**Quadcopter drone for inspection and supply crews**

**Who and why**
- A regional power and water utility buys by open tender.
- Its crews survey lines and dams, and carry tools and relief goods where vans cannot go.

**Load and flight**
- Payload 10 kg, on the fleet's plates: four M4 screws on a 150 mm square. Payloads hang up to 120 mm below that face.
- Hover 45 minutes without payload, at 1,100 W, landing with 15% charge left.
- Take-off mass below 25 kg, the limit of the operator's licence.
- Landing at 2 m/s, fully loaded, without lasting damage.

**In the van and in the field**
- Stows into 900 x 900 x 600 mm, by hand, with nothing taken off.
- Runs at 44.4 V from two of the packs that the depots already charge: 22.2 V, 22 Ah, 206 x 91 x 61 mm, 2.5 kg each.
- Packs are changed without tools and with the payload in place.

**Environment and safety**
- Rain and spray: IP44. Air at 0 to 40 °C.
- Motor power can be cut on the aircraft and from the handset, without help from the flight controller.
- Satellite positioning, 2.4 GHz control, 920 MHz telemetry and mobile data.

**Upkeep**
- The tender scores repair at the depot: a damaged arm, leg or motor is changed with hand tools, and the body shell is kept.
- Motors, propellers and electronics are to be catalogue goods.

**Volume and price**
- 100 aircraft a year.
- Tender price below €30,000, which allows a production cost of €12,000. Tooling has to pay back within the first two years.

---

**What the brief comes down to**

Two packs hold 44.4 V x 22 Ah = 977 Wh. Using 85% of that in 45 minutes allows 1,100 W, for which I budget 12.3 kg without payload. The pieces as chosen below add up to about 13.6 kg, so I size the structure for 23.6 kg at take-off.

Flight loads are mild: 105 N of peak thrust, 313 mm beyond the collar, bends an arm by 33 N m. The 2 m/s landing is seven times worse, and it shapes the frame.

**Design decisions**

1. **Large, slow propellers.** Hover power falls as diameter grows: 22 inch propellers would allow shorter arms but need about a third more power than 29 inch ones. With rotors at 650 mm radius, neighbours are 919 mm apart and their 736 mm discs clear each other by 183 mm. Loaded hover takes 58 N and about 2 N m a rotor, against a motor rating of 2.6 N m. Peak thrust takes 3.6 N m against 4. Four times 105 N is 1.8 times the loaded weight. The peak is estimated at 160 A, or 40 A for each 80 A speed controller.

2. **Arms that slide into the body.** Fully out, the folded aircraft would be over a metre wide. A hinge at the body would take the landing moment through one joint: 239 N m across a 40 mm fork is 6 kN a cheek. A sliding arm instead bears on a tail band and, about 100 mm further out, on the outer end of a mouth liner. It travels 186 mm, where its tail stops 0.8 mm short of the wire grip. Three parts guide and hold each arm:
   - A key in a slot keeps the motor upright and stops the arm at both ends.
   - A sprung pin locks it out.
   - A lever collar removes the play.

   The motor leads are coiled inside the arm, so they follow without a loop.

3. **The arm as landing spring.** Arm, guide tube and frame together give an estimated 48 N/mm at the foot. Each leg stops 5.9 kg, so the force is 2 x √(48,000 x 5.9) = 1,064 N over 22 mm, taken as 1,070 N below.
   - The arm tube sees 1,070 x 223 mm = 239 N m on 879 mm³, or 271 MPa. If the liner alone bears it, that is 295 MPa.
   - The tube is lengthwise S-glass between carbon fabric skins, ordered for 600 MPa.
   - A lengthwise carbon tube is stiffer and would land harder, at an estimated 1,260 N. It would also bring the arm's natural frequency up to the hover speed.

4. **Two thin plates instead of a machined hub.** The guide tubes, 35 x 2 mm in 7075, are bonded into 40 mm square guides between two 2 mm plates of 6061.
   - At the outer guide the slotted tube sees 1,070 x 377 mm on 1,280 mm³ = 315 MPa. It yields at 500.
   - At the lock pin's hole it sees 1,070 x 338 / 96 x 82 mm = 309 N m on 1,470 mm³ = 210 MPa. The hole's edge trebles that to 630, and would yield. So a saddle is bonded under the tube there: half a pipe of 7075, 2 mm thick and 36 mm long, with the same hole. Together they have 2,460 mm³ at the saddle's skin, and the edge sees 3 x 309 N m / 2,460 mm³ = 377 MPa. The bond beside the hole carries 15 MPa on average.
   - The plates take that moment as push and pull: 1,070 x 392 / 42 = 10 kN at most.
   - At each outer guide, four 4 mm dowels in each plate carry it at 312 MPa of bearing, against 386 for 6061, as screws in clearance holes would slip.
   - The lower plate is pulled, so its beams can be slotted. The upper one is pushed, so its beams stay whole, with spacers bracing it under the speed controllers.

5. **Packs in a side drawer above the payload.** Packs under a top lid would lie beneath the avionics. Packs slung below would take the payload's place. A drawer between frame and payload rails comes out sideways and leaves the payload alone. Two quarter-turn latches hold its door, and a blind-mate connector joins as it closes. The packs have 5 mm to swell under their straps.

6. **Payload on two rails hung from the frame.** In the landing the rails carry up to 760 N at each payload screw, for payload and drawer. At the tapped hole that is 760 x 65 mm on 288 mm³ = 171 MPa, against 276 for 6061. The notch governs, though: 3 x 760 x 65 / 392 mm³ = 378 MPa at its edge, so the rails must change to 7075. The threads are blind, 8 mm deep in 14 mm of rail, so a long screw cannot reach a pack.

7. **A shell kept out of the arms' load path.** The €12,000 decides this one: hand-laid carbon halves would be lighter but cost hours each, and injection tools would not pay back at 100 a year. ASA sheet, 1.5 mm thick, is formed over simple tools. It grows more than the frame: 72 millionths x 306 mm x 40 K = 0.9 mm. So it rests on the rails on foam tape, its necks slide on foam rings, and they stop 2 mm short of the collars.

8. **Cooling air that drops its water.** A fan under the nose blows into a hood, which turns the air down so that spray falls out over two drains. Four more drains empty the battery sump. The outlet is under the tail. Lid, door and turret close on foam gaskets whose squeeze is set by hard stops.

9. **A power cut that needs no flight controller.** Current runs from packs through a 150 A fuse, drawer connector and solid-state switch to the distribution board. The switch closes only while the stop button is out and the receiver's cut channel says run. The avionics are fed from ahead of it, so the links survive a cut. Satellite receiver and telemetry antenna stand under a plastic turret, above the metal frame.

**How the pieces are made**

- Plates, hanger webs: laser-cut 2 mm 6061, the plates' dowel holes reamed together with the guides.
- Battery tray: laser-cut and folded 5052, so its corners stay open.
- Shells, turret: formed ASA, which asks for draft and rounded edges.
- Porch, fan hood: sintered PA12, as moulds for them would not pay back at 100 a year.
- Guides, collars, mounts, leg tees, straps: milled 6061, inside corners for a 4 mm cutter.
- Plugs, posts, hangers: turned 6061. Liners: turned acetal.
- Saddles: milled 7075.
- Lid, door, avionics plates: routed phenolic laminate.
- Feet, caps, wire grips: moulded EPDM.
- Bought: motors, propellers, arm and leg tubes, packs, electronics, latches, levers and sprung pins. The pins have to reach 9 mm beyond their thread, through saddle and guide tube; one that reached only its 5 mm stroke would stop short of the arm.

**Order of assembly**

1. Bond guides, webs and saddles to the guide tubes. Screw them between the plates, ream, and press in the dowels.
2. Slide in the arms with their coiled leads. Fit wire grips, keys, liners, collars and lock pins.
3. Fit hangers, speed controllers, main switch and boards, then legs and motors. Test on the open frame.
4. Offer up the fitted lower shell and screw on the rails. Bond the seam strips and upper shell.
5. Fit avionics, lid, turret and propellers. Slide in the drawer and screw on its latches.

**Service.** Motors and legs come off with their straps. For an arm, lift the lid and avionics shelf, part its leads at the speed controller and free its wire grip. Slide the arm in by 36 mm to undo the key's screw, then out by 6 mm, so that the key lifts out past the upper plate. Then loosen the collar and draw it outwards with liner and arm. The bonded shell stays shut.

**Check against the brief**

- Payload 10 kg on the 150 mm square: fit met, strength missed, with 378 MPa at the rails' holes in the landing against 276.
- Payload depth 120 mm: met. The rails stand 165 mm up, and 143 mm is left at full spring travel.
- 45 minutes at 1,100 W: missed. At 13.6 kg I expect 1,100 x (13.6 / 12.3)^1.5 = 1,280 W and about 39 minutes. The plastic shell and aluminium plates cost this. Larger propellers and a lighter frame have to win it back, worked out against motor torque, the gap between blade tips and shell, stowed size and the arm's natural frequency, as larger propellers turn more slowly.
- Take-off below 25 kg: not shown. The estimated 23.6 kg leaves only 1.4 kg, so the pieces have to be weighed.
- Landing at 2 m/s: missed until the rails and the lower plate change. The edge of the lock pin's hole sees 377 MPa against 500. The legs' bending under dragging feet has to be worked out. Beside the brace studs the lower plate sees 10 kN / 44 mm² = 227 MPa, which the holes' edges raise well past 276, so it needs more metal there. The landing is still to be tested. The dowel joints have little in reserve.
- Stowed size: met, 810 x 810 x 527 mm with blades folded. Only friction washers hold the folded blades, so the case must steady them.
- 44.4 V from two depot packs: met. Tool-free change under a payload: missed for a single pack, and met only by swapping the whole drawer for a loaded spare. A pack inside it needs a spanner, as its lead is bolted to the fuse; the lead is live, and a slip can short it and burn the crew. Both packs' leads must end in shrouded plugs instead, rated for the 160 A peak and parted by hand. Their place and the leads' bends have to be worked out, as only 26 mm lie between the packs and the drawer's end wall.
- IP44: missed, as the 5 mm drains admit the 1 mm wire that the first 4 bars. They need screens that still let water out. Splash, cooling at 40 °C and the packs' output at 0 °C: to be tested.
- Independent power cut: missed until two things change. The switch has an input for each cut, to be tested, but a hand reaches the stop button only between the turning propellers, 600 mm in, so it needs a safer place. The receiver's 5 V comes through the flight controller, and has to come straight from the regulator board.
- Positioning and links: all units fitted, range to be tested.
- Depot repair: met for legs and motors. The arm change is to be tested, as its wire grip has to be worked out through the frame's centre hole.
- Catalogue parts: met for motors, propellers and electronics. The distribution board with its current sensor and the regulator board with its 5 V and 12 V converters are bought too, as boards of our own would miss this.
- Cost: not costed. The €12,000 and the tools' payback within two years have to be worked out from quotes. Formed shells, flat plates, one strap for two joints and bought drives serve it.
- Also to watch: bulky payloads may need dampers, as they lower the frequency at which the body rocks.

**Open points, not yet in the model that follows**

- Holding up its release: the packs' plugs, the 7075 rails, a stronger lower plate, the drains' screens, the stop button's place, the receiver's feed, and the propellers and mass for 45 minutes.

design.py (build123d, millimetres) builds the pieces and their assembly, and ends with product, the parts list, where each made piece names the folder of its shop programs. Its other words: bodies: what moves as one, the first standing still; joins: how the copies of a body hold; joints: a tree, each at 0 in the pose drawn; stops: copies that meet at the end of a range; cables: drawn only; order: each copy with the way it comes from, and how far; show: about six seconds of the product at work; carries: the load of its use; yearly: how many are made in a year; spec: the ratings, loads, sizes and flows of such a product; drives: what moves each axis; tools: tool points with their payload; balances: it walks, flies, swims or balances; tolerances: datums, sizes and fits that matter, by piece. Part 1 of 3:

FILE: design.py
import functools
import math

from build123d import *


# ---- Layout. The nose is -y. Along an arm, x is the radius and z the height over the arm plane.
ARM_Z = 277
ROTOR_AT, LEG_AT = 650, 560
ARM_ANGLES = (225, 135, 45, 315)  # front right, rear right, rear left, front left
PROP_ANGLES = (132.5, 44.5, 132.5, 48)
HANDS = (1, -1, 1, -1)  # 1 turns anticlockwise from above
TRAVEL = 186  # with the propellers off it stows into a 750 square, with their blades folded into 810

LENS_R, LENS_H = 248, 84
TUB_X, TUB_Y, TUB_R, TUB_H = 346, 380, 80, 85
TUB_DRAFT, TUB_EDGE, TUB_BLEND, TUB_FOOT = 3, 5, 6, 20
NACELLE_FROM, NACELLE_AT, NACELLE_R, NACELLE_ARC, NACELLE_BLEND = 130, 183, 59, 200, 8
SHELL_WALL, NECK_R, NECK_END = 1.5, 21, 306
# The shell rests on the payload rails. Its necks slide on foam rings and end short of the collars, as it grows 0.9 more than the frame in 40 K.
NECK_SEAL_D, NECK_SEAL_W, NECK_GAP = 41, 6, 2
MOUTH_INSET, BOND_LINE = 27, 0.15
STRIP_H, STRIP_W, STRIP_ARC, STRIP_PLAY = 5, 5, 54, 0.25
SUMP_X, SUMP_Y, SUMP_R, SUMP_DRAFT, SUMP_BLEND = 316, 212, 10, 15, 4  # the belly's floor is lowered under the packs
DRAIN_D, DRAIN_X, DRAIN_Y, SHELL_HOLE = 5, 115, 88, 11.5  # water would hang in a narrower drain; the tray's floor shields the sump's drains from splash
FAN_AT, FAN_SIZE, FAN_H, FAN_SCREWS, FAN_PORT, FAN_TAP = 145, 60, 20, 50, 52, 8  # air comes in under the nose and leaves under the tail
FILTER_T, FILTER_D, FILTER_H = 2, 55, 8
HOOD_L, HOOD_RISE, HOOD_SKIRT, HOOD_WALL, HOOD_PLAY, HOOD_POST, HOOD_SEAT = 106, 16, 8, 1, 0.5, 8.5, 2  # turns the fan's air down, so that spray drops out over two drains
BUTTON_X, BUTTON_Z, BUTTON_HOLE, STOP_HOLE = 70, -67, 12.2, 16.5  # in the belly's rear wall, well under the rotors

COVER_T, COVER_INSET = 2, 4
SCREW_INSET, LID_SCREW_X, LID_SCREW_Y = 16, 51, 54
# Gaskets are narrow bands of soft closed-cell EPDM (ASTM D1056 2A0), so that the thin covers squeeze them between the screws too.
# They are drawn at their free thickness (_T); the nuts' bosses or the porch's lands set the gap (_GAP), 33 to 35% less.
GASKET_W, GASKET_T, GASKET_GAP = 7, 2, 1.3
M3_BOSS_HOLE, M4_BOSS_HOLE, GASKET_WEB = 6.5, 7.5, 3.25
LID_Z = TUB_H + GASKET_GAP
LID_TOP = LID_Z + COVER_T
WELL_X, WELL_Y, WELL_R = 146, 186, 16

# ---- Turret
FLANGE_X, FLANGE_Y, FLANGE_R, FLANGE_T, TURRET_WALL = 176, 220, 8, 2, 1.7
KNOB_X, KNOB_Y, KNOB_D, KNOB_STEM, KNOB_T = 80, 102, 17, 3.5, 4.5
DOME_X, DOME_Y, DOME_H, DOME_LEAN_X, DOME_LEAN_Y, DOME_CROWN, DOME_EDGE = 150, 200, 94, 8, 19, 60, 20
TOWER_AT, TOWER_X, TOWER_Y, TOWER_H, TOWER_LEAN, TOWER_EDGE = 50, 60, 84, 160, 2.6, 6
FIN_W, FIN_H, FIN_TOE, FIN_LEAN, FIN_DRAFT, FIN_CROWN, FIN_EDGE = 17, 149, -103, 14, 2.6, 40, 7
TURRET_BLEND, DECK_MARGIN = 2.5, 50
SEAL_W, SEAL_T, SEAL_GAP = 5, 3, 2
TURRET_Z = LID_TOP + SEAL_GAP

# Two plates, doweled to the guides, make a stiff box out to the hangers; from there each guide tube and its arm spring the landing.
PLATE_T, PLATE_X, PLATE_Y, BEAM_W, TIE_W, BEAM_SLOT, TONGUE_W = 2, 118, 158, 52, 10, 29, (26, 18)
SPACER_D, SPACER_BORE, HANGER_D, HANGER_X, HANGER_Y = 8, 5, 10, 75, 140
WEB_AT, WEB_REACH, WEB_TIP, WEB_BORE = (HANGER_Y + HANGER_X) / math.sqrt(2), 41, 8, 35.3
GUIDE_SIZE, GUIDE_BORE, GUIDE_SCREW_Y, GUIDE_TAP, KEYWAY_W, KEYWAY_Z = 40, 35.1, 16, 7.5, 12, 19.1
INNER_L, INNER_SCREW_X, INNER_PIN_X = 16, (4.5,), (-4,)
OUTER_L, OUTER_SCREW_X, OUTER_PIN_X = 30, (-11.5, 11.5), (-4, 4)
INNER_AT, OUTER_AT = 32, WEB_AT + (PLATE_T + OUTER_L) / 2
BEAM_END, DECK_Z = OUTER_AT + OUTER_L / 2 + 2, GUIDE_SIZE / 2 + PLATE_T
FRAME_PIN_D, FRAME_PIN_L, FRAME_PIN_PRESS, FRAME_PIN_SEAT = 4, 8, 3.98, 6.5  # ISO 2338; reamed through plate and guide once these are screwed together
BRACE_FLATS, BRACE_TAP, STUD_D, STUD_L = 5.5, 8, 3, 8  # under each speed controller two spacers brace the plates against buckling
WIRE_WELL_D = 38
SLEEVE_D, SLEEVE_BORE, SLEEVE_MOUTH, SLEEVE_FROM, SLEEVE_END, SLOT_W = 35, 31, 33, 22, 318, 8.1
LINER_D, LINER_BORE, LINER_L, LINER_FLANGE, WIPER_D, WIPER_W = 32.8, 30.1, 40, 4, 32.5, 2.1
MOUTH_L, MOUTH_RAMP = LINER_L + 1, 4
# A motor's axis is clocked by a dowel from inner guide to guide tube, the key in its slot, and a dowel from arm tube to mount; one more clocks the leg
DOWEL_D, DOWEL_L, DOWEL_PRESS, DOWEL_SLIP = 3, 8, 2.98, 3.03  # ISO 2338
CLOCK_AT, CLOCK_L = 28, 6  # the guide's dowel lies beyond the stowed arm's guide band, and ends flush with the bore

# ---- Arm
CLAMP_BORE, ARM_D, ARM_BORE, ARM_FROM, ARM_END = 30, 29.9, 27, 230, 678
COLLAR_AT, COLLAR_D, COLLAR_L, COLLAR_BAND, COLLAR_NECK_D, COLLAR_NECK_L, SLIT = NECK_END + NECK_GAP, 39, 29, 11, 37.5, 11, 1
COLLAR_SOCKET, COLLAR_LAND = SLEEVE_END + LINER_FLANGE - COLLAR_AT, 30.6
LOCK_Y, LOCK_LUG_H, LOCK_LUG_END, CLIP_X, CLIP_LUG_H, CLIP_LUG_END = 23, 16, 28, 5, 10, 27
CORNER_R = 2.1  # inside corners take a 4 mm cutter
LOCK_AT = COLLAR_AT + COLLAR_L - COLLAR_BAND / 2
SPIGOT_D, SPIGOT_BORE = 26.85, 22
TAIL_D, TAIL_L, TAIL_SPIGOT, TAIL_BORE = 29.8, 16, 16, 16
BAND_D, BAND_T, BAND_W, BAND_PLAY = 30.8, 1.5, 9.7, 0.2  # a piston guide strip bears the arm's tail in the guide tube
BUSH_BORE, BUSH_RIM, BUSH_RIM_T, BUSH_BARB, BUSH_BARB_L = 12.7, 19, 1.2, 0.5, 2.5
KEY_W, KEY_H, KEY_L, KEY_Z, KEY_RECESS = 8, 7, 22, 11.8, 2.4  # DIN 6885 C, with a hole for its retaining screw; it stands right through the guide tube's wall
KEY_AT, KEY_SEAT = ARM_FROM - 3, 8.05
PIN_AT, PIN_D, PIN_HOLE, PIN_STROKE, PIN_BARREL_D, PIN_BARREL_L = ARM_FROM + 6, 4, 5, 5, 10, 31  # a sprung pin locks each arm when it is right out
PIN_TIP = SLEEVE_BORE / 2 + 0.5 - PIN_STROKE  # pulled, it clears the bore
SADDLE_D, SADDLE_L = 39, 36  # strengthens the guide tube round the pin's hole, and clears the lower plate by 0.5
TIP_D, TIP_L, TIP_FLANGE, TIP_BORE, TIP_STEP, TIP_STEP_BORE = 29.5, 56, 2, 24, 3, 19
CAP_D, CAP_T, CAP_PLUG_D, CAP_PLUG_L, CAP_BORE = 29, 2.5, 24.2, 7, 19.5
RIB_H, RIB_R = 0.3, 1  # two rings on each rubber plug grip and seal in its tube
WIRE_D, WIRE_HOLE, WIRE_PITCH, WIRE_DROP = 3.5, 3, 5, 5  # the rubber cap seals on the wires
GRIP_D, GRIP_L, GRIP_FLANGE, GRIP_SLIT, TREFOIL_R = 31.2, 4, 1.5, 0.8, 2.4
COIL_FROM, COIL_TO, COIL_TURNS, COIL_D = 256, 612, 6, 13.5
COUPLER_AT, COUPLER_D, COUPLER_L, COUPLER_NOSE = ARM_END - TIP_L + TIP_STEP, 23.5, 23.9, 10
STRAP_W, STRAP_WALL, STRAP_EAR, STRAP_SPAN, STRAP_SCREW_Y, STRAP_GAP = 8, 2.5, 5, 48, 21, 0.5  # screws at 0.6 N m
MOUNT_H, MOUNT_DECK, MOUNT_STRAP_X, MOUNT_R, MOUNT_HOLE = 22, 4, 21, 3, 20
MOUNT_DOWEL_Z, TEE_DOWEL_Z = 13.6, -21  # the dowels' lower ends
TEE_STRAP_X, TEE_EAR, TEE_DEPTH, TEE_RELIEF, TEE_CORNER, TEE_FLANK_R = 10, 7, 19, 18, 3.2, 6.2
SOCKET_D, SOCKET_BORE, SOCKET_L, RING_D, RING_H = 26, 22, 30, 29, 8
PINCH_X, PINCH_W, PINCH_END, SAW_D, SAW_AT, SAW_RUN = 18.5, 10, 23, 40, 29, 10
PINCH_Z = -TEE_DEPTH - SOCKET_L + RING_H / 2
LEG_D, LEG_BORE = 21.9, 20
FOOT_T, FOOT_PLUG_D, FOOT_PLUG_L, FOOT_BORE = 3, 20.2, 14, 16

# ---- Motor and propeller
MOTOR_D, MOTOR_H, MOTOR_PCD, PROP_PCD, PILOT_D = 92, 43, 32, 23, 10
STATOR_D, STACK_Z, STACK_H, SLOTS, POLES, AIR_GAP = 80, 13, 12, 24, 28, 0.5
YOKE_R, TOOTH_W, TOWER_D = 30, 4, 30
SHAFT_D, BEARING_D, BEARING_W, BEARING_Z = 12, 24, 6, (2, 27)  # 6901
CAN_Z, CAN_TOP, CAN_BORE = 3.5, 35, 87
HUB_L, HUB_W, HUB_NECK, HUB_DECK, HUB_BLOCK, HUB_FLOOR, HUB_COVER_T = 98, 30, 4, 8, 43.2, 6, 4
PIVOT_X, PIVOT_D, ROOT_W, ROOT_T, ROOT_L, WASHER_T, FOLD = 36, 5, 26, 7, 42, 0.5, 95
BLADE_Z = HUB_DECK + WASHER_T + ROOT_T / 2
HUB_H = HUB_DECK + 2 * WASHER_T + ROOT_T
PROP_PITCH, UNDERCAMBER = 256, 0.02
BLADE_ROWS = (  # radius, leading edge ahead of the span line, chord, thickness, height of the leading edge
    (53, 12, 24, 4.5, 0), (72, 16, 34, 5, 1.5), (88, 20, 49, 5.5, 3), (104, 21, 66, 6, 4),
    (200, 20, 56, 4.5, 3), (290, 17, 44, 3, 1), (357, 15, 35, 2.2, -0.5), (368, 6, 25, 1.4, -1.5))

# ---- Battery bay: both packs ride in a drawer that slides out of the right side, over the payload rails
PACK_X, PACK_Y, PACK_H, PACK_GAP, SWELL = 206, 91, 61, 1, 6  # a pouch may swell by a tenth
GUARD_D, GUARD_BORE, GUARD_T, GUARD_HOLE = 92, 48, 2, 7
MAT_T, TRAY_T, TRAY_BEND, RUNNER_T = 1.5, 1, 1, 1.5
PACK_Z = -DECK_Z - GUARD_T - SWELL - PACK_H
TRAY_Z = PACK_Z - MAT_T - TRAY_T
FLOOR_Z = TRAY_Z - RUNNER_T
SUMP_H = SHELL_WALL - FLOOR_Z
PORCH_R, PORCH_Y, PORCH_BACK, PORCH_CORNER, PORCH_TIP = 243.5, 112, -151, 4, 9  # the notch in the lower shell
PORCH_WALL, PORCH_ROOF, PORCH_RIM, PORCH_SILL, PORCH_LEDGE, JAMB_T = 2, -16, 5, -101.5, 10, 4.5
CHEEK_EDGE = ((-217.5, PORCH_ROOF), (-210, -27), (-182, -48), (-177, -58), (-176, -88), (-164, PORCH_SILL))  # x, z
DOORWAY = ((99.5, FLOOR_Z), (99.5, -75), (94, -69), (94, -DECK_Z - GUARD_T))  # y, z of one side
DOOR_EDGE = ((106, PORCH_SILL), (106, -72), (102, -67.5), (102, PORCH_ROOF - 1.5))
DOOR_T, DOOR_GASKET_W, DOOR_GASKET_T, DOOR_GAP, LAND_Y, LAND_Z = 2.5, 5, 3, 2, 100.2, -65
JAMB_X = PORCH_BACK - JAMB_T
DOOR_X = JAMB_X - DOOR_GAP
LATCH_Y, LATCH_Z, LATCH_D, LATCH_REACH, LATCH_H, INSERT_D, INSERT_L = 106, -59.5, 7, 15, 28, 5, 6
LATCH_BASE, LATCH_SLEEVE, LATCH_BORE, LATCH_HUB, LATCH_POST, LATCH_BLADE = (7.4, 10), 5.2, 4.2, 6, 10, 4
HANDLE_SCREWS, HANDLE_Z, HANDLE_H, HANDLE_BAR, HANDLE_TAP = 96, -73, 34, 9, 8
TRAY_X, TRAY_Y, TRAY_SIDE_H, TRAY_SIDE_L, TRAY_END_H, TRAY_END_L, TRAY_LEAD_IN = 288, 197, 16.5, 274, 28, 180, 4
TRAY_AT, TRAY_END = DOOR_X + TRAY_X / 2, DOOR_X + TRAY_X
RUNNER_L, RUNNER_W, RUNNER_PLAY, SKID_W, DRAWER_TRAVEL = 280, 7, 0.5, 10, 310
RUNNER_H, RUNNER_Y = TRAY_SIDE_H + RUNNER_PLAY + 2 * RUNNER_T, TRAY_Y / 2 + RUNNER_PLAY + RUNNER_T
SIDE_PAD_H, SIDE_PAD_T = 13, TRAY_Y / 2 - TRAY_T - PACK_Y - PACK_GAP / 2
BELT_W, BELT_T, BELT_SLOT = 20, 1, 3
RAIL_W, RAIL_H, RAIL_END_H, RAIL_L, RAIL_BELLY, RAIL_TOE, RAIL_R, TAPE_T, TAPE_L = 12, 14, 7, 296, 168, 16, 6, 1, 200
RAIL_SLOT, RAIL_SLOT_PITCH, PAYLOAD_SQUARE, PAYLOAD_TAP = (40, 7.5), 45, 150, 8
RAIL_TOP = -SUMP_H - TAPE_T
RAIL_Z, HANGER_L = RAIL_TOP - RAIL_H, -RAIL_TOP - DECK_Z
JACK_X, JACK_Y, JACK_H, JACK_Z, JACK_SCREWS, JACK_POLES, JACK_GAP = 20, 60, 24, -80.5, 50, 24, 3
NOSE_Y, NOSE_H, NOSE_L, NOSE_PLAY = 40, 12, 16, 0.3
FUSE_Y, FUSE_SIZE, FUSE_POLES, MONITOR_SIZE = 63, (52, 22, 18), 30, (52, 20, 18)

# ---- Electronics
ESC_AT, ESC_SIZE, ESC_SCREW_Y = 108, (84, 35, 19), 22
BOARD_X, BOARD_Y, BOARD_R, BOARD_T, BOARD_AT, BOARD_HOLES, STANDOFF_L = 100, 72, 3, 1.6, 120, (90, 62), 10
BOARD_Z = GUIDE_SIZE / 2 + STANDOFF_L
OUTLET_X, OUTLET_Y, OUTLET_POLES = 35, (-13, 7), 7.2  # XT60 outlets on the distribution board
INLET_X, INLET_Y, INLET_HOLE = 29.5, 24, 4.4  # the 8 AWG leads are soldered in on the bench, and have ring lugs for the main switch
SENSE_AT = (4, -29)  # the sense lead's plug on the distribution board
FEED_AT, FEED_POLES, FIVE_AT, TWELVE_AT, FAN_PLUG_AT = (22, 28), 5, (-16, 28), (-34, 28), (-42, -6)  # plugs on the regulator board
SWITCH_AT, SWITCH_SIZE, SWITCH_SCREW_Y = PLATE_X - TIE_W / 2, (28, 60, 22), 35
FEED_FUSE_AT, FEED_FUSE_SIZE, FEED_FUSE_SCREWS = (SWITCH_AT, -56), (12, 26, 22), 16
POST_D, POST_L, POST_AT = 6, 50, ((55, 0), (0, 77), (-55, 0), (0, -77))
SHELF_X, SHELF_Y, SHELF_T = 124, 166, 2
SHELF_TOP = DECK_Z + POST_L + SHELF_T
DAMPER_X, DAMPER_Y, DAMPER_H, DAMPER_NECK = 38, 29, 10, 6
CRADLE_X, CRADLE_Y = 96, 72
CRADLE_TOP = SHELF_TOP + DAMPER_H + SHELF_T
FC_SIZE, FC_SCREWS = (94, 44, 16), (76, 30)
RADIO_AT, RECEIVER_AT, MODEM_AT, UNIT_SCREWS = (33, -60), (-33, -60), (-34, 58), 36
WHIP_AT, WHIP_HOLE, MAST_L, PAD_D, PAD_T = (0, -44), 6.5, 155, 30, 5
MAST_Y = (-8, 12)  # two masts, unevenly spaced, let the compass point one way only
DIPOLE_AT, DIPOLE_SIZE = (-112, 145), (40, 8, 1.5)  # the receiver's antennas lie in the belly, in sight of the ground

M3_CLEAR, M4_CLEAR, CLINCH_HOLE, PIN_CLINCH_HOLE = 3.4, 4.5, 4.2, 8.7
UP = (Align.CENTER, Align.CENTER, Align.MIN)
DOWN = (Align.CENTER, Align.CENTER, Align.MAX)


def tan(degrees):
    return math.tan(math.radians(degrees))


def corners(x, y):
    return [(x, y), (-x, y), (-x, -y), (x, -y)]


def turned(x, y, degrees):
    c, s = math.cos(math.radians(degrees)), math.sin(math.radians(degrees))
    return (x * c - y * s, x * s + y * c)


def on_arms(points):
    return [turned(x, y, a) for a in ARM_ANGLES for x, y in points]


def guide_holes(rows, radius=0):
    return [(radius + x, s * GUIDE_SCREW_Y) for x in rows for s in (1, -1)]


def tub_outline(inset, mode=Mode.ADD):
    return RectangleRounded(TUB_X - 2 * inset, TUB_Y - 2 * inset, TUB_R - inset, mode=mode)


_diagonal = (TUB_R - SCREW_INSET) * math.sqrt(0.5) - TUB_R
LID_SCREWS = [*corners(TUB_X / 2 - SCREW_INSET, LID_SCREW_Y), *corners(LID_SCREW_X, TUB_Y / 2 - SCREW_INSET),
              *corners(TUB_X / 2 + _diagonal, TUB_Y / 2 + _diagonal)]
TURRET_SCREWS = corners(KNOB_X, KNOB_Y)
HANGERS = corners(HANGER_X, HANGER_Y)
GUIDE_SCREWS = on_arms([*guide_holes(INNER_SCREW_X, INNER_AT), *guide_holes(OUTER_SCREW_X, OUTER_AT)])
FRAME_PINS = on_arms([*guide_holes(INNER_PIN_X, INNER_AT), *guide_holes(OUTER_PIN_X, OUTER_AT)])
PINS, GUIDE_DOWELS = on_arms([(PIN_AT, 0)]), on_arms([(CLOCK_AT, 0)])
FEED_FUSE_PAIR = [(0, s * FEED_FUSE_SCREWS / 2) for s in (1, -1)]
FEED_FUSE_HOLES = [(FEED_FUSE_AT[0] + x, FEED_FUSE_AT[1] + y) for x, y in FEED_FUSE_PAIR]
SWITCH_SCREWS = [(SWITCH_AT, s * SWITCH_SCREW_Y) for s in (1, -1)]
ESC_SCREWS = on_arms([(ESC_AT, s * ESC_SCREW_Y) for s in (1, -1)])
STANDOFFS = [(x, y + s * BOARD_AT) for s in (1, -1) for x, y in corners(BOARD_HOLES[0] / 2, BOARD_HOLES[1] / 2)]
SOCKET_AT = TRAY_END + JACK_GAP + JACK_X / 2
SOCKET_SCREWS = [(SOCKET_AT, s * JACK_SCREWS / 2) for s in (1, -1)]
PORTS = [(0, -FAN_AT), (0, FAN_AT)]
DRAINS, HOOD_DRAINS = corners(DRAIN_X, DRAIN_Y), [(s * (HOOD_L + FAN_SIZE) / 4, -FAN_AT) for s in (1, -1)]
FAN_HOLES = corners(FAN_SCREWS / 2, FAN_SCREWS / 2)
HOOD_HOLES = FAN_HOLES[::2]
PORT_SCREWS = [(x, y + at_y) for _, at_y in PORTS for x, y in FAN_HOLES]
MASTS = [(0, TOWER_AT + y) for y in MAST_Y]
DAMPERS = corners(DAMPER_X, DAMPER_Y)
END_SCREWS = [(y + s * span / 2, JACK_Z) for y, span in ((0, JACK_SCREWS), (FUSE_Y, UNIT_SCREWS)) for s in (1, -1)]  # y, z: for the battery plug, then the fuse
HANDLE_HOLES = [(s * HANDLE_SCREWS / 2, HANDLE_Z) for s in (1, -1)]
FC_HOLES = corners(FC_SCREWS[0] / 2, FC_SCREWS[1] / 2)
UNIT_HOLES = [(x + s * UNIT_SCREWS / 2, y) for x, y in (RADIO_AT, MODEM_AT) for s in (1, -1)]
MOTOR_HOLES = [turned(MOTOR_PCD / 2, 0, 45 + 90 * k) for k in range(4)]
PROP_HOLES = [turned(PROP_PCD / 2, 0, 45 + 90 * k) for k in range(4)]


# ================================================================ shell and covers
@functools.cache
def shell_body(wall, end):
    """Half of the body over the arm plane, wall inside the skin: lens, four nacelles and the tub, blended."""
    with BuildPart() as nacelle:
        with BuildSketch() as profile:
            with Locations((NACELLE_AT, NACELLE_R - NACELLE_ARC)):
                Circle(NACELLE_ARC - wall)
            with Locations((NACELLE_AT, 0)):
                Rectangle(end - NACELLE_AT, NECK_R - wall, align=Align.MIN)
            with Locations((NACELLE_FROM, 0)):
                Rectangle(end - NACELLE_FROM, 2 * NACELLE_R, align=Align.MIN, mode=Mode.INTERSECT)
            fillet(profile.vertices().filter_by_position(Axis.Y, 1, NECK_R + 1).sort_by(Axis.X)[0], NACELLE_BLEND + wall)
        revolve(axis=Axis.X, revolution_arc=180)
    with BuildPart() as body:
        with BuildSketch(Plane.XZ):
            Ellipse(LENS_R - wall, LENS_H - wall)
            Rectangle(LENS_R, LENS_H, align=Align.MIN, mode=Mode.INTERSECT)
        revolve(axis=Axis.Z)
        with PolarLocations(0, 4, 45):
            add(nacelle.part)
        fillet([e for e in body.edges().filter_by(GeomType.BSPLINE) if e.center().Z > 1], NACELLE_BLEND + wall)
        with BuildSketch(Plane.XY.offset(TUB_H - wall)):
            tub_outline(wall)
        extrude(amount=TUB_FOOT + wall - TUB_H, taper=-TUB_DRAFT)
        fillet([e for e in body.edges(Select.NEW) if e.center().Z > TUB_FOOT + 1], TUB_BLEND + wall)
        fillet(body.faces().sort_by(Axis.Z)[-1].edges(), TUB_EDGE - wall)
    return body.part


@functools.cache
def belly_body(wall, end):
    """The lower half, upside down, with the sump in its floor."""
    with BuildPart() as body:
        add(shell_body(wall, end))
        with BuildSketch(Plane.XY.offset(SUMP_H - wall)):
            RectangleRounded(SUMP_X - 2 * wall, SUMP_Y - 2 * wall, SUMP_R - wall)
        extrude(amount=TUB_H - SUMP_H - 1, taper=-SUMP_DRAFT)
        fillet(body.edges(Select.NEW), SUMP_BLEND + wall)
        fillet(body.faces().sort_by(Axis.Z)[-1].edges(), SUMP_BLEND - wall)
    return body.part


def shell_half(body):
    with BuildPart() as shell:
        add(body(0, NECK_END))
        add(body(SHELL_WALL, NECK_END + 4), mode=Mode.SUBTRACT)
        Box(2 * NECK_END, 2 * NECK_END, BOND_LINE, mode=Mode.SUBTRACT)
    return shell.part


def make_upper_shell():
    with BuildPart() as shell:
        add(shell_half(shell_body))
        with BuildSketch(Plane.XY.offset(TUB_H)):
            tub_outline(MOUTH_INSET)
        extrude(amount=-2 * SHELL_WALL, mode=Mode.SUBTRACT)
        with Locations(*[(x, y, TUB_H) for x, y in LID_SCREWS]):
            Hole(M3_BOSS_HOLE / 2, 2 * SHELL_WALL)
    return shell.part


def notch_outline(inset, back, corner):
    """The plan of the drawer's porch, inset from the shell's cut edge."""
    with BuildSketch() as notch:
        Circle(PORCH_R - inset)
        with Locations((back, 0)):
            Rectangle(PORCH_R, 2 * (PORCH_Y - inset), align=(Align.MAX, Align.CENTER), mode=Mode.INTERSECT)
        fillet(notch.vertices().group_by(Axis.X)[0], PORCH_TIP - inset)
        fillet(notch.vertices().group_by(Axis.X)[-1], corner)
    return notch.sketch


def rear_wall(x):
    """A button's seat on the belly's rear wall; its z points out."""
    return Pos(x, TUB_Y / 2 + (TUB_H + BUTTON_Z) * tan(TUB_DRAFT), BUTTON_Z) * Rot(-90 - TUB_DRAFT, 0, 0)


FLIP = Rot(180, 0, 0)
BUTTONS = ((-BUTTON_X, BUTTON_HOLE), (BUTTON_X, STOP_HOLE))
BELLY_HOLES = ((PORTS, FAN_PORT), (PORT_SCREWS + SOCKET_SCREWS, M3_CLEAR), (HANGERS + PINS, SHELL_HOLE), (DRAINS + HOOD_DRAINS, DRAIN_D))


def make_lower_shell():
    with BuildPart() as shell:
        add(shell_half(belly_body))
        extrude(notch_outline(0, PORCH_BACK, PORCH_CORNER), amount=SUMP_H, mode=Mode.SUBTRACT)
        with BuildSketch():
            for places, d in BELLY_HOLES:
                with Locations(*places):
                    Circle(d / 2)
        extrude(amount=SUMP_H, mode=Mode.SUBTRACT)
        for x, d in BUTTONS:
            with Locations(FLIP * rear_wall(x)):
                Cylinder(d / 2, 4 * SHELL_WALL, mode=Mode.SUBTRACT)
    return shell.part


def make_neck_seal():
    return ring(NECK_SEAL_D, SLEEVE_D, NECK_SEAL_W)


def make_seam_strip():  # backs the glued seam between two nacelles
    outer = LENS_R - SHELL_WALL - STRIP_PLAY
    with BuildPart() as strip:
        with BuildSketch():
            Circle(outer)
            Circle(outer - STRIP_W, mode=Mode.SUBTRACT)
            Polygon((0, 0), turned(2 * outer, 0, -STRIP_ARC / 2), turned(2 * outer, 0, STRIP_ARC / 2), align=None, mode=Mode.INTERSECT)
        extrude(amount=STRIP_H)
    return strip.part


def make_lid():
    with BuildPart() as lid:
        with BuildSketch():
            tub_outline(COVER_INSET)
            RectangleRounded(WELL_X, WELL_Y, WELL_R, mode=Mode.SUBTRACT)
        extrude(amount=COVER_T)
        with Locations(*LID_SCREWS):
            Hole(M3_CLEAR / 2)
        with Locations(*TURRET_SCREWS):
            Hole(M4_BOSS_HOLE / 2)
    return lid.part


def gasket(x, y, radius, width, thickness, screws, hole):
    """A band inside a rounded rectangle, with an eye round each screw."""
    with BuildPart() as band:
        with BuildSketch():
            RectangleRounded(x, y, radius)
            RectangleRounded(x - 2 * width, y - 2 * width, radius - width, mode=Mode.SUBTRACT)
            with Locations(*screws):
                Circle(hole / 2 + GASKET_WEB)
                Circle(hole / 2, mode=Mode.SUBTRACT)
        extrude(amount=thickness)
    return band.part


def make_lid_gasket():
    inset = SCREW_INSET - GASKET_W / 2
    return gasket(TUB_X - 2 * inset, TUB_Y - 2 * inset, TUB_R - inset, GASKET_W, GASKET_T, LID_SCREWS, M3_BOSS_HOLE)


def make_turret_gasket():
    return gasket(FLANGE_X - 0.5, FLANGE_Y - 0.5, FLANGE_R, SEAL_W, SEAL_T, TURRET_SCREWS, M4_BOSS_HOLE)


@functools.cache
def turret_body(wall):
    """Dome, tower and fin on a deck that is wider than the flange, wall inside the skin."""
    root, top = -FLANGE_T, FIN_H - wall
    with BuildPart() as dome:
        for z in (root, DOME_H - wall):
            with BuildSketch(Plane.XY.offset(z)):
                Rectangle(DOME_X - 2 * wall - 2 * z * tan(DOME_LEAN_X), DOME_Y - 2 * wall - 2 * z * tan(DOME_LEAN_Y))
        loft(ruled=True)
        fillet(dome.edges().filter_by(Axis.X).group_by(Axis.Z)[-1], DOME_CROWN - wall)
        fillet([e for e in dome.edges() if e.center().Z > 1 and abs(e.center().X) > 1], DOME_EDGE - wall)
    with BuildPart() as tower:
        with BuildSketch(Plane.XY.offset(TOWER_H - wall)):
            with Locations((0, TOWER_AT)):
                SlotOverall(TOWER_Y - 2 * wall, TOWER_X - 2 * wall, rotation=90)
        extrude(amount=root + wall - TOWER_H, taper=-TOWER_LEAN)
        fillet(tower.faces().sort_by(Axis.Z)[-1].edges(), TOWER_EDGE - wall)
    with BuildPart() as fin:
        for z in (root, top):
            nose = FIN_TOE + wall + z * tan(FIN_LEAN)
            with BuildSketch(Plane.XY.offset(z)), Locations((0, TOWER_AT)):
                Rectangle(FIN_W - 2 * wall + 2 * (top - z) * tan(FIN_DRAFT), TOWER_AT - nose, align=(Align.CENTER, Align.MAX))
        loft(ruled=True)
        fillet(fin.edges().filter_by(Axis.X).group_by(Axis.Z)[-1].sort_by(Axis.Y)[0], FIN_CROWN - wall)
        fillet([e for e in fin.edges() if abs(e.center().X) > 1 and e.center().Z > 1 and e.center().Y < TOWER_AT - 1], FIN_EDGE - wall)
    with BuildPart() as body:
        add(dome.part)
        for lobe, blend in ((tower, TURRET_BLEND + 1), (fin, TURRET_BLEND)):
            add(lobe.part)
            fillet([e for e in body.edges(Select.NEW) if e.center().Z > 1], blend + wall)
        with Locations((0, 0, 0 if wall else FLANGE_T)):
            Box(FLANGE_X + 2 * DECK_MARGIN, FLANGE_Y + 2 * DECK_MARGIN, 4 * FLANGE_T, align=DOWN)
        fillet(body.edges(Select.NEW), TURRET_BLEND + wall)
    return body.part


def flange_outline():
    return RectangleRounded(FLANGE_X, FLANGE_Y, FLANGE_R)


def make_turret():
    with BuildPart() as turret:
        with BuildSketch():
            flange_outline()
        extrude(amount=TOWER_H + 1)
        add(turret_body(0), mode=Mode.INTERSECT)
        add(turret_body(TURRET_WALL), mode=Mode.SUBTRACT)
        with Locations(*TURRET_SCREWS):
            Hole(M4_CLEAR / 2)
    return turret.part


# ================================================================ centre frame
BEAM_EDGE = BEAM_W / 2 * math.sqrt(2)  # where a beam's edge crosses the axes
SIDE_FROM, TIE_HAUNCH, HANGER_EAR, STUD_EAR = 63, 27, 16, 13
APRON_WINDOWS = (((37, 86), (37, 98), (62, 104), (62, 114), (30, 143)), ((6, 46), (29, 69)))  # the corners of their right halves


def open_corners(sketch):
    """The corners that have room for a fillet."""
    return [v for v in sketch.vertices() if min((v - w).center().length for w in sketch.vertices() if w != v) > 9]


def make_lower_plate():
    """In tension: four slotted beams, each with a tongue for its plunger, and a tie between the hangers in front and behind."""
    root, tip = (w / 2 for w in TONGUE_W)
    slot_from, slot_to = GUARD_D / 2, WEB_AT - 5
    with BuildPart() as plate:
        with BuildSketch() as outline:
            for angle in (45, -45):
                Rectangle(2 * BEAM_END, BEAM_W, rotation=angle)
            fillet([v for v in outline.vertices() if math.hypot(v.X, v.Y) < GUARD_D / 2], GUARD_D / 4)
            with Locations((0, HANGER_Y), (0, -HANGER_Y)):
                Rectangle(2 * (HANGER_Y - BEAM_EDGE + TIE_W), TIE_W)
            for places, d in ((HANGERS, HANGER_EAR), (ESC_SCREWS, STUD_EAR)):
                with Locations(*places):
                    Circle(d / 2)
            with PolarLocations(0, 4, 45):
                Polygon((BEAM_END, -root), (PIN_AT, -tip), (PIN_AT, tip), (BEAM_END, root), align=None)
            fillet([v for v in outline.vertices() if GUARD_D < math.hypot(v.X, v.Y) < PIN_AT], 2)
            with Locations(*PINS):
                Circle(tip)
            with PolarLocations((slot_from + slot_to) / 2, 4, 45):
                SlotOverall(slot_to - slot_from, BEAM_SLOT, mode=Mode.SUBTRACT)
        extrude(amount=PLATE_T)
        for places, d in ((GUIDE_SCREWS + GUIDE_DOWELS, M3_CLEAR), (FRAME_PINS, FRAME_PIN_PRESS), (ESC_SCREWS, STUD_D), (HANGERS, M4_CLEAR), (PINS, PIN_CLINCH_HOLE)):
            with Locations(*places):
                Hole(d / 2)
    return plate.part


def make_upper_plate():
    """In compression: four whole beams, aprons in front and behind, and a tie for the main switch; haunches keep the strips short.
    With an arm slid in by 36, a driver reaches its key's screw through the lid's mouth, just past the beam's end."""
    tie = PLATE_X - TIE_W
    with BuildPart() as plate:
        with BuildSketch() as outline:
            Rectangle(2 * PLATE_X, 2 * PLATE_Y)
            for angle in (45, -45):
                Rectangle(2 * BEAM_END, BEAM_W, rotation=angle)
            for side in (((tie - TIE_HAUNCH, tie - TIE_HAUNCH - BEAM_EDGE), (tie, tie - 2 * TIE_HAUNCH - BEAM_EDGE)), ((-PLATE_X, PLATE_X - BEAM_EDGE),)):
                half = [(math.copysign(SIDE_FROM, side[0][0]), SIDE_FROM - BEAM_EDGE), *side]
                Polygon(*half, *[(x, -y) for x, y in half[::-1]], align=None, mode=Mode.SUBTRACT)
            for half in APRON_WINDOWS:
                with PolarLocations(0, 2):
                    Polygon(*half, *[(-x, y) for x, y in half[::-1]], align=None, mode=Mode.SUBTRACT)
            fillet(open_corners(outline), 4)
            Circle(WIRE_WELL_D / 2, mode=Mode.SUBTRACT)
        extrude(amount=PLATE_T)
        for places, d in (([*GUIDE_SCREWS, *ESC_SCREWS, *POST_AT, *FEED_FUSE_HOLES], M3_CLEAR), (FRAME_PINS, FRAME_PIN_PRESS), (HANGERS, M4_CLEAR), (SWITCH_SCREWS + STANDOFFS, CLINCH_HOLE)):
            with Locations(*places):
                Hole(d / 2)
    return plate.part


def tube_along_x(outer, inner, start, length, mode=Mode.ADD):
    with BuildSketch(Plane.YZ.offset(start), mode=Mode.PRIVATE) as ring:
        Circle(outer / 2)
        if inner:
            Circle(inner / 2, mode=Mode.SUBTRACT)
    return extrude(ring.sketch, amount=length, mode=mode)


def rim(part, x, d):
    """The round edges of diameter d that lie at x."""
    return [e for e in part.edges().filter_by(GeomType.CIRCLE) if abs(e.arc_center.X - x) < 0.01 and abs(e.radius - d / 2) < 0.01]


def keyway_outline():
    """The way through a guide for the arm's key, seen along the arm."""
    with BuildSketch(Plane.YZ) as keyway:
        RectangleRounded(KEYWAY_W, KEYWAY_Z, CORNER_R, align=(Align.CENTER, Align.MIN))
    return keyway.sketch


def guide_block(length, screws, pins):
    """Bonded on the guide tube. The screws hold the plates down on it, and the dowels take their push and pull."""
    with BuildPart() as guide:
        Box(length, GUIDE_SIZE, GUIDE_SIZE)
        tube_along_x(GUIDE_BORE, 0, -length / 2, length, Mode.SUBTRACT)
        chamfer(rim(guide, length / 2, GUIDE_BORE) + rim(guide, -length / 2, GUIDE_BORE), 0.4)
        extrude(keyway_outline(), amount=length / 2, both=True, mode=Mode.SUBTRACT)
        for face in (Pos(0, 0, GUIDE_SIZE / 2), FLIP * Pos(0, 0, GUIDE_SIZE / 2)):
            for rows, d, depth in ((screws, 3, GUIDE_TAP), (pins, FRAME_PIN_PRESS, FRAME_PIN_SEAT)):
                with Locations(face), Locations(*guide_holes(rows)):
                    Cylinder(d / 2, depth, align=DOWN, mode=Mode.SUBTRACT)
    return guide.part


def make_guide():
    with BuildPart() as guide:
        add(guide_block(INNER_L, INNER_SCREW_X, INNER_PIN_X))
        with Locations((CLOCK_AT - INNER_AT, 0)):
            Cylinder(DOWEL_PRESS / 2, GUIDE_SIZE, align=DOWN, mode=Mode.SUBTRACT)
    return guide.part


def make_outer_guide():
    return guide_block(OUTER_L, OUTER_SCREW_X, OUTER_PIN_X)


def make_hanger_web():
    """Bonded to the outer guide. It props the plates beside a hanger, and takes packs and payload straight to the guide tube."""
    half = GUIDE_SIZE / 2
    with BuildPart() as web:
        with BuildSketch() as outline:
            Polygon((-half, -half), (half, -half), (WEB_REACH, half - WEB_TIP), (WEB_REACH, half), (-half, half), align=None)
            Circle(WEB_BORE / 2, mode=Mode.SUBTRACT)
            Rectangle(KEYWAY_W, half, align=(Align.CENTER, Align.MIN), mode=Mode.SUBTRACT)
            fillet(outline.vertices().filter_by(lambda v: abs(v.Y) > 1), 1)
        extrude(amount=PLATE_T)
    return web.part


def make_guide_tube():
    """The slot guides the arm's key, and its ends stop the arm. The holes beneath take the lock pin and the inner guide's dowel.
    The mouth is bored out for the liner, and a ramp leads the guide band on into the bore."""
    length = SLEEVE_END - SLEEVE_FROM
    with BuildPart() as tube:
        with BuildSketch():
            Polygon((0, SLEEVE_BORE / 2), (length - MOUTH_L - MOUTH_RAMP, SLEEVE_BORE / 2), (length - MOUTH_L, SLEEVE_MOUTH / 2), (length, SLEEVE_MOUTH / 2),
                    (length, SLEEVE_D / 2), (0, SLEEVE_D / 2), align=None)
        revolve(axis=Axis.X)
        with BuildSketch():
            with Locations((KEY_AT - SLEEVE_FROM - TRAVEL / 2, 0)):
                SlotOverall(TRAVEL + KEY_L, SLOT_W)
        extrude(amount=SLEEVE_D, mode=Mode.SUBTRACT)
        for x, d in ((PIN_AT, PIN_HOLE), (CLOCK_AT, DOWEL_SLIP)):
            with Locations((x - SLEEVE_FROM, 0, 0)):
                Cylinder(d / 2, SLEEVE_D, align=DOWN, mode=Mode.SUBTRACT)
    return tube.part


def make_pin_saddle():
    """Half a pipe, bonded under the guide tube, as the landing pulls at the edge of the lock pin's hole; x = 0 is the pin's axis."""
    with BuildPart() as saddle:
        tube_along_x(SADDLE_D, GUIDE_BORE, -SADDLE_L / 2, SADDLE_L)
        Box(SADDLE_L, SADDLE_D, SADDLE_D, align=UP, mode=Mode.SUBTRACT)
        Cylinder(PIN_HOLE / 2, SADDLE_D, align=DOWN, mode=Mode.SUBTRACT)
    return saddle.part


def make_liner():
    """The collar traps its flange."""
    with BuildPart() as liner:
        tube_along_x(LINER_D, LINER_BORE, -LINER_L, LINER_L)
        tube_along_x(SLEEVE_D - 0.1, LINER_BORE, 0, LINER_FLANGE)
        tube_along_x(WIPER_D, 0, LINER_FLANGE - WIPER_W, WIPER_W, Mode.SUBTRACT)
        chamfer(rim(liner, -LINER_L, LINER_D), 0.4)
    return liner.part


def collar_outline(x, lug_end, lug_h, d=COLLAR_D):
    """The ring with a lug, seen along the arm."""
    with BuildSketch(Plane.YZ.offset(x)) as outline:
        Circle(d / 2)
        Rectangle(lug_end, lug_h, align=(Align.MIN, Align.CENTER))
        fillet([v for v in outline.vertices() if abs(abs(v.Y) - lug_h / 2) < 0.01], CORNER_R)
    return outline.sketch


def make_collar():
    """A double clamp: a screw draws the socket shut on the guide tube, and the lever draws the band shut on the arm."""
    band = COLLAR_L - COLLAR_BAND
    with BuildPart() as collar:
        extrude(collar_outline(0, CLIP_LUG_END, CLIP_LUG_H, COLLAR_NECK_D), amount=COLLAR_NECK_L)
        extrude(collar_outline(COLLAR_NECK_L, CLIP_LUG_END, CLIP_LUG_H), amount=band - COLLAR_NECK_L)
        extrude(collar_outline(band, LOCK_LUG_END, LOCK_LUG_H), amount=COLLAR_BAND)
        tube_along_x(GUIDE_BORE, 0, 0, COLLAR_SOCKET, Mode.SUBTRACT)
        tube_along_x(COLLAR_LAND, 0, 0, band, Mode.SUBTRACT)
        tube_along_x(CLAMP_BORE, 0, 0, COLLAR_L, Mode.SUBTRACT)
        chamfer(rim(collar, 0, GUIDE_BORE) + rim(collar, COLLAR_L, CLAMP_BORE), 0.4)
        with Locations((band - SLIT, 0, 0)):
            Box(SLIT, COLLAR_D, 2 * COLLAR_D, align=(Align.MIN, Align.MIN, Align.CENTER), mode=Mode.SUBTRACT)
        Box(COLLAR_L, COLLAR_D, SLIT, align=(Align.MIN, Align.MIN, Align.CENTER), mode=Mode.SUBTRACT)
        for x, clear, d, lug in ((LOCK_AT - COLLAR_AT, M4_CLEAR, 4, LOCK_LUG_H), (CLIP_X, M3_CLEAR, 3, CLIP_LUG_H)):
            with Locations((x, LOCK_Y, 0)):
                Cylinder(clear / 2, lug / 2, align=UP, mode=Mode.SUBTRACT)
                Cylinder(d / 2, lug / 2, align=DOWN, mode=Mode.SUBTRACT)
    return collar.part


def make_plunger_body():
    """z = 0 is the lower plate's underside, and z points away from the arm."""
    with BuildPart() as body:
        with Locations((0, 0, 4)):
            Cylinder(3, 6, align=DOWN)  # ends flush with the plate, short of the saddle
        with BuildSketch(Plane.XY.offset(4)):
            RegularPolygon(PIN_BARREL_D / 2, 6, major_radius=False)
        extrude(amount=6)
        with Locations((0, 0, 10)):
            Cylinder(PIN_BARREL_D / 2 - 0.1, PIN_BARREL_L - 10, align=UP)
        Hole(PIN_D / 2 + 0.03)
    return body.part


def make_plunger_pin():
    """Its knob stands out by the stroke until the arm is home."""
    reach = DECK_Z - PIN_TIP
    with BuildPart() as pin:
        with Locations((0, 0, PIN_BARREL_L)):
            Cylinder(PIN_D / 2, PIN_BARREL_L + reach, align=DOWN)
            Cylinder(3, 5, align=UP)
        with Locations((0, 0, PIN_BARREL_L + 5)):
            Cylinder(PIN_BARREL_D / 2, 3, align=UP)
        fillet([pin.edges().sort_by(Axis.Z)[k] for k in (0, -1)], 1)
    return pin.part


def pillar(d, length, thread, depth):
    """Round bar, tapped at both ends."""
    with BuildPart() as post:
        Cylinder(d / 2, length, align=UP)
        chamfer(post.edges().filter_by(GeomType.CIRCLE), 0.4)
        Cylinder(thread / 2, depth, align=UP, mode=Mode.SUBTRACT)
        with Locations((0, 0, length)):
            Cylinder(thread / 2, depth, align=DOWN, mode=Mode.SUBTRACT)
    return post.part


HANGER_TAP, POST_TAP = 14, 8


def make_hanger():
    return pillar(HANGER_D, HANGER_L, 4, HANGER_TAP)


def make_shelf_post():
    return pillar(POST_D, POST_L, 3, POST_TAP)


def make_mast():
    return pillar(POST_D, MAST_L, 3, POST_TAP)


def make_spacer():
    with BuildPart() as spacer:
        Cylinder(SPACER_D / 2, GUIDE_SIZE, align=UP)
        chamfer(spacer.edges().filter_by(GeomType.CIRCLE), 0.4)
        Hole(SPACER_BORE / 2)
    return spacer.part


def make_brace():
    with BuildPart() as brace:
        with BuildSketch():
            RegularPolygon(BRACE_FLATS / 2, 6, major_radius=False)
        extrude(amount=GUIDE_SIZE)
        with Locations((0, 0, 0), (0, 0, GUIDE_SIZE - BRACE_TAP)):
            Cylinder(1.5, BRACE_TAP, align=UP, mode=Mode.SUBTRACT)
    return brace.part


# ================================================================ arm, mount and leg
def key_outline(width):
    """The plan of the key or its seat, at the seat's floor; x = 0 is the arm tube's inner end."""
    with BuildSketch(Plane.XY.offset(KEY_Z)) as outline, Locations((KEY_AT - ARM_FROM, 0)):
        SlotOverall(KEY_L + width - KEY_W, width)
    return outline.sketch

def make_arm_tube():
    """Its maker notches it for the key, and drills it for the lock pin and the dowels of leg and motor in the same set-up."""
    with BuildPart() as tube:
        tube_along_x(ARM_D, ARM_BORE, 0, ARM_END - ARM_FROM)
        extrude(key_outline(KEY_SEAT), amount=KEY_H, mode=Mode.SUBTRACT)
        for x, d, side in ((PIN_AT, PIN_HOLE, DOWN), (LEG_AT, DOWEL_SLIP, DOWN), (ROTOR_AT - MOUNT_STRAP_X, DOWEL_SLIP, UP)):
            with Locations((x - ARM_FROM, 0, 0)):
                Cylinder(d / 2, ARM_D, align=side, mode=Mode.SUBTRACT)
    return tube.part


def make_tail_plug():
    groove = BAND_W + BAND_PLAY
    with BuildPart() as plug:
        tube_along_x(TAIL_D, TAIL_BORE, -TAIL_L, TAIL_L)
        tube_along_x(SPIGOT_D, SPIGOT_BORE, 0, TAIL_SPIGOT)
        tube_along_x(SLEEVE_D, BAND_D - 2 * BAND_T, -(TAIL_L + groove) / 2, groove, Mode.SUBTRACT)
        chamfer(rim(plug, -TAIL_L, TAIL_D) + rim(plug, -TAIL_L, TAIL_BORE) + rim(plug, TAIL_SPIGOT, SPIGOT_D), 0.4)
        extrude(key_outline(KEY_SEAT), amount=KEY_H, mode=Mode.SUBTRACT)
        with Locations((KEY_AT - ARM_FROM, 0, 0)):
            Cylinder(1.5, KEY_Z, align=UP, mode=Mode.SUBTRACT)
        with Locations((PIN_AT - ARM_FROM, 0, 0)):
            Cylinder(PIN_HOLE / 2, SPIGOT_D, align=DOWN, mode=Mode.SUBTRACT)
    return plug.part


def make_guide_band():
    """Its ends stop short of the key."""
    with BuildPart() as band:
        tube_along_x(BAND_D, BAND_D - 2 * BAND_T, -BAND_W / 2, BAND_W)
        Box(BAND_W, KEY_W + 1, BAND_D, align=UP, mode=Mode.SUBTRACT)
    return band.part


def make_arm_key():
    with BuildPart() as key:
        with BuildSketch():
            SlotOverall(KEY_L, KEY_W)
        extrude(amount=KEY_H)
        with Locations((0, 0, KEY_H)):
            CounterBoreHole(M3_CLEAR / 2, 3, KEY_RECESS)
    return key.part


TREFOIL = [turned(TREFOIL_R, 0, a) for a in (210, 90, 330)]  # y, z of an arm's three wires


def make_wire_grip():
    """Anchors the coiled lead in the guide tube's mouth; it opens at the slit to go round the wires."""
    with BuildPart() as grip:
        tube_along_x(GRIP_D, 0, 0, GRIP_L)
        tube_along_x(SLEEVE_D, 0, -GRIP_FLANGE, GRIP_FLANGE)
        chamfer(rim(grip, GRIP_L, GRIP_D), 0.8)
        with BuildSketch(Plane.YZ):
            Circle(WIRE_HOLE / 2)
            with Locations(*TREFOIL):
                Circle(WIRE_HOLE / 2)
            Rectangle(GRIP_SLIT, SLEEVE_D, align=(Align.CENTER, Align.MAX))
        extrude(amount=GRIP_L, both=True, mode=Mode.SUBTRACT)
    return grip.part


def coupler_nose(grip):
    """Round, with a flat that keys it."""
    with BuildSketch(Plane.YZ) as nose:
        Circle(8 + grip / 2)
        with Locations((0, 6 + grip / 2)):
            Rectangle(16, 4, align=(Align.CENTER, Align.MIN), mode=Mode.SUBTRACT)
    return nose.sketch


def make_motor_socket():
    """The pair lies between the tip plug's step and the cap, and draws out on the coiled lead to be parted."""
    with BuildPart() as socket:
        tube_along_x(COUPLER_D, 0, -COUPLER_L, COUPLER_L)
        chamfer(rim(socket, -COUPLER_L, COUPLER_D), 0.8)
        extrude(coupler_nose(0), amount=-COUPLER_NOSE - 0.5, mode=Mode.SUBTRACT)
    return socket.part


def make_motor_plug():
    with BuildPart() as plug:
        tube_along_x(COUPLER_D, 0, 0, COUPLER_L)
        extrude(coupler_nose(0.04), amount=-COUPLER_NOSE)
    return plug.part


def make_wire_bush():
    """A snap bushing that keeps the motor wires off the tail plug's edges."""
    with BuildPart() as bush:
        tube_along_x(BUSH_RIM, BUSH_BORE, -BUSH_RIM_T, BUSH_RIM_T)
        tube_along_x(TAIL_BORE - 0.1, BUSH_BORE, 0, TAIL_L + 0.2)
        tube_along_x(TAIL_BORE + 2 * BUSH_BARB, BUSH_BORE, TAIL_L + 0.2, BUSH_BARB_L)
        chamfer(rim(bush, TAIL_L + 0.2 + BUSH_BARB_L, TAIL_BORE + 2 * BUSH_BARB), 1)
        fillet(rim(bush, -BUSH_RIM_T, BUSH_BORE), 1)
        with BuildSketch(Plane.YZ.offset(TAIL_L / 3)), PolarLocations(TAIL_BORE / 2, 4, 45):
            Rectangle(TAIL_BORE / 2, 1.5)
        extrude(amount=TAIL_L, mode=Mode.SUBTRACT)
    return bush.part


def make_tip_plug():
    """Keeps the motor straps from crushing the tube."""
    with BuildPart() as plug:
        tube_along_x(SPIGOT_D, TIP_BORE, -TIP_L, TIP_L)
        tube_along_x(TIP_BORE, TIP_STEP_BORE, -TIP_L, TIP_STEP)
        tube_along_x(TIP_D, TIP_BORE, 0, TIP_FLANGE)
        chamfer(rim(plug, -TIP_L, SPIGOT_D) + rim(plug, -TIP_L, TIP_STEP_BORE) + rim(plug, TIP_FLANGE, TIP_BORE), 0.4)
    return plug.part


def make_tip_cap():
    with BuildPart() as cap:
        tube_along_x(CAP_D, 0, 0, CAP_T)
        tube_along_x(CAP_PLUG_D, CAP_BORE, -CAP_PLUG_L, CAP_PLUG_L)
        fillet(rim(cap, CAP_T, CAP_D), 1)
        chamfer(rim(cap, -CAP_PLUG_L, CAP_PLUG_D), 0.8)
        with Locations(*[Plane.YZ.offset(-k * CAP_PLUG_L / 3) for k in (1, 2)]):
            Torus(CAP_PLUG_D / 2 + RIB_H - RIB_R, RIB_R)
        with BuildSketch(Plane.YZ):
            with Locations(*[(k * WIRE_PITCH, -WIRE_DROP) for k in (-1, 0, 1)]):
                Circle(WIRE_HOLE / 2)
        extrude(amount=CAP_T, mode=Mode.SUBTRACT)
    return cap.part


def make_strap():
    with BuildPart() as strap:
        with BuildSketch(Plane.YZ) as outline:
            Circle(CLAMP_BORE / 2 + STRAP_WALL)
            Rectangle(STRAP_SPAN, 2 * (STRAP_GAP + STRAP_EAR))
            fillet([v for v in outline.vertices() if abs(v.Y - STRAP_GAP - STRAP_EAR) < 0.01], CORNER_R)
            Circle(CLAMP_BORE / 2, mode=Mode.SUBTRACT)
            with Locations((0, STRAP_GAP)):
                Rectangle(STRAP_SPAN, STRAP_SPAN, align=(Align.CENTER, Align.MAX), mode=Mode.SUBTRACT)
        extrude(amount=STRAP_W / 2, both=True)
        with Locations((0, STRAP_SCREW_Y), (0, -STRAP_SCREW_Y)):
            Hole(M3_CLEAR / 2)
    return strap.part


MOUNT_TAP = 8


def make_motor_mount():
    length = 2 * MOUNT_STRAP_X + STRAP_W
    with BuildPart() as mount:
        with BuildSketch(Plane.XY.offset(STRAP_GAP)):
            RectangleRounded(length, STRAP_SPAN, MOUNT_R)
        extrude(amount=MOUNT_H - STRAP_GAP)
        Box(length - 2 * STRAP_W, STRAP_SPAN, MOUNT_H - MOUNT_DECK, align=UP, mode=Mode.SUBTRACT)
        tube_along_x(CLAMP_BORE, 0, -length / 2, length, Mode.SUBTRACT)
        Hole(MOUNT_HOLE / 2)
        with Locations(*MOTOR_HOLES):
            Hole(M4_CLEAR / 2)
        with Locations(*corners(MOUNT_STRAP_X, STRAP_SCREW_Y)):
            Cylinder(1.5, STRAP_GAP + MOUNT_TAP, align=UP, mode=Mode.SUBTRACT)
        with Locations((-MOUNT_STRAP_X, 0)):
            Hole(DOWEL_PRESS / 2)
    return mount.part


def tee_saddle():
    """The end view of the leg tee's saddle."""
    with BuildSketch(Plane.YZ) as saddle:
        half = [(STRAP_SPAN / 2, -STRAP_GAP), (STRAP_SPAN / 2, -STRAP_GAP - TEE_EAR), (TEE_RELIEF - 0.5, -STRAP_GAP - TEE_EAR), (SOCKET_D / 2 + 0.5, -TEE_DEPTH)]
        Polygon(*half[::-1], *[(-y, z) for y, z in half], align=None)
        fillet([v for v in saddle.vertices() if abs(abs(v.X) - TEE_RELIEF + 0.5) < 0.01], TEE_FLANK_R)
        Circle(CLAMP_BORE / 2, mode=Mode.SUBTRACT)
    return saddle.sketch


def tee_ring():
    """The pinch ring with its lug, seen along the leg."""
    with BuildSketch(Plane.XY.offset(-TEE_DEPTH - SOCKET_L)) as ring:
        Circle(RING_D / 2)
        Rectangle(PINCH_END, PINCH_W, align=(Align.MIN, Align.CENTER))
        fillet([v for v in ring.vertices() if abs(abs(v.Y) - PINCH_W / 2) < 0.01], CORNER_R)
    return ring.sketch


def make_leg_tee():
    with BuildPart() as tee:
        extrude(tee_saddle(), amount=TEE_STRAP_X + STRAP_W / 2, both=True)
        with BuildSketch():
            with Locations((0, TEE_RELIEF + STRAP_W), (0, -TEE_RELIEF - STRAP_W)):
                RectangleRounded(2 * TEE_STRAP_X - STRAP_W, 2 * STRAP_W, TEE_CORNER)
        extrude(amount=-TEE_DEPTH, mode=Mode.SUBTRACT)
        extrude(tee_ring(), amount=RING_H)
        with Locations((0, 0, -TEE_DEPTH)):
            Cylinder(SOCKET_D / 2, SOCKET_L, align=DOWN)
            Cylinder(SOCKET_BORE / 2, SOCKET_L, align=DOWN, mode=Mode.SUBTRACT)
        chamfer([e for e in tee.edges().filter_by(GeomType.CIRCLE).group_by(Axis.Z)[0] if abs(e.radius - SOCKET_BORE / 2) < 0.01], 0.4)
        with Locations(*corners(TEE_STRAP_X, STRAP_SCREW_Y)):
            Cylinder(1.5, TEE_DEPTH, align=DOWN, mode=Mode.SUBTRACT)
        Hole(DOWEL_PRESS / 2)
        with BuildSketch(Plane.XZ), Locations((SAW_AT, PINCH_Z + SAW_RUN / 2)):
            SlotCenterToCenter(SAW_RUN, SAW_D, rotation=90)
        extrude(amount=SLIT / 2, both=True, mode=Mode.SUBTRACT)
        with Locations(Plane.XZ):
            with Locations((PINCH_X, PINCH_Z)):
                Cylinder(M3_CLEAR / 2, PINCH_W / 2, align=UP, mode=Mode.SUBTRACT)
                Cylinder(1.5, PINCH_W / 2, align=DOWN, mode=Mode.SUBTRACT)
    return tee.part


def make_leg_tube():
    with BuildPart() as tube:
        Cylinder(LEG_D / 2, ARM_Z - TEE_DEPTH - FOOT_T, align=UP)
        Hole(LEG_BORE / 2)
    return tube.part


def make_foot():
    with BuildPart() as foot:
        Cylinder(LEG_D / 2, FOOT_T, align=UP)
        fillet(foot.edges().sort_by(Axis.Z)[0], 1.5)
        with Locations((0, 0, FOOT_T)):
            Cylinder(FOOT_PLUG_D / 2, FOOT_PLUG_L, align=UP)
            chamfer(foot.edges().sort_by(Axis.Z)[-1], 1)
            Cylinder(FOOT_BORE / 2, FOOT_PLUG_L, align=UP, mode=Mode.SUBTRACT)
        with Locations(*[(0, 0, FOOT_T + k * FOOT_PLUG_L / 3) for k in (1, 2)]):
            Torus(FOOT_PLUG_D / 2 + RIB_H - RIB_R, RIB_R)
        Hole(1.5)  # drain
    return foot.part


LEVER_H, LEVER_L = 25, 26


def make_lock_lever():
    with BuildPart() as lever:
        Cylinder(4, LEVER_H / 2, align=UP)
        with Locations((0, 0, LEVER_H / 2)):
            Cylinder(5, LEVER_H / 2, align=UP)
        with BuildSketch(Plane.YZ):
            Polygon((0, LEVER_H - 9), (0, LEVER_H - 1), (-LEVER_L, LEVER_H + 1), (-LEVER_L, LEVER_H - 4), align=None)
        extrude(amount=3, both=True)
        fillet(lever.edges().filter_by(Axis.X).group_by(Axis.Y)[0], 2)
        Cylinder(2, LOCK_LUG_H, align=DOWN)
    return lever.part
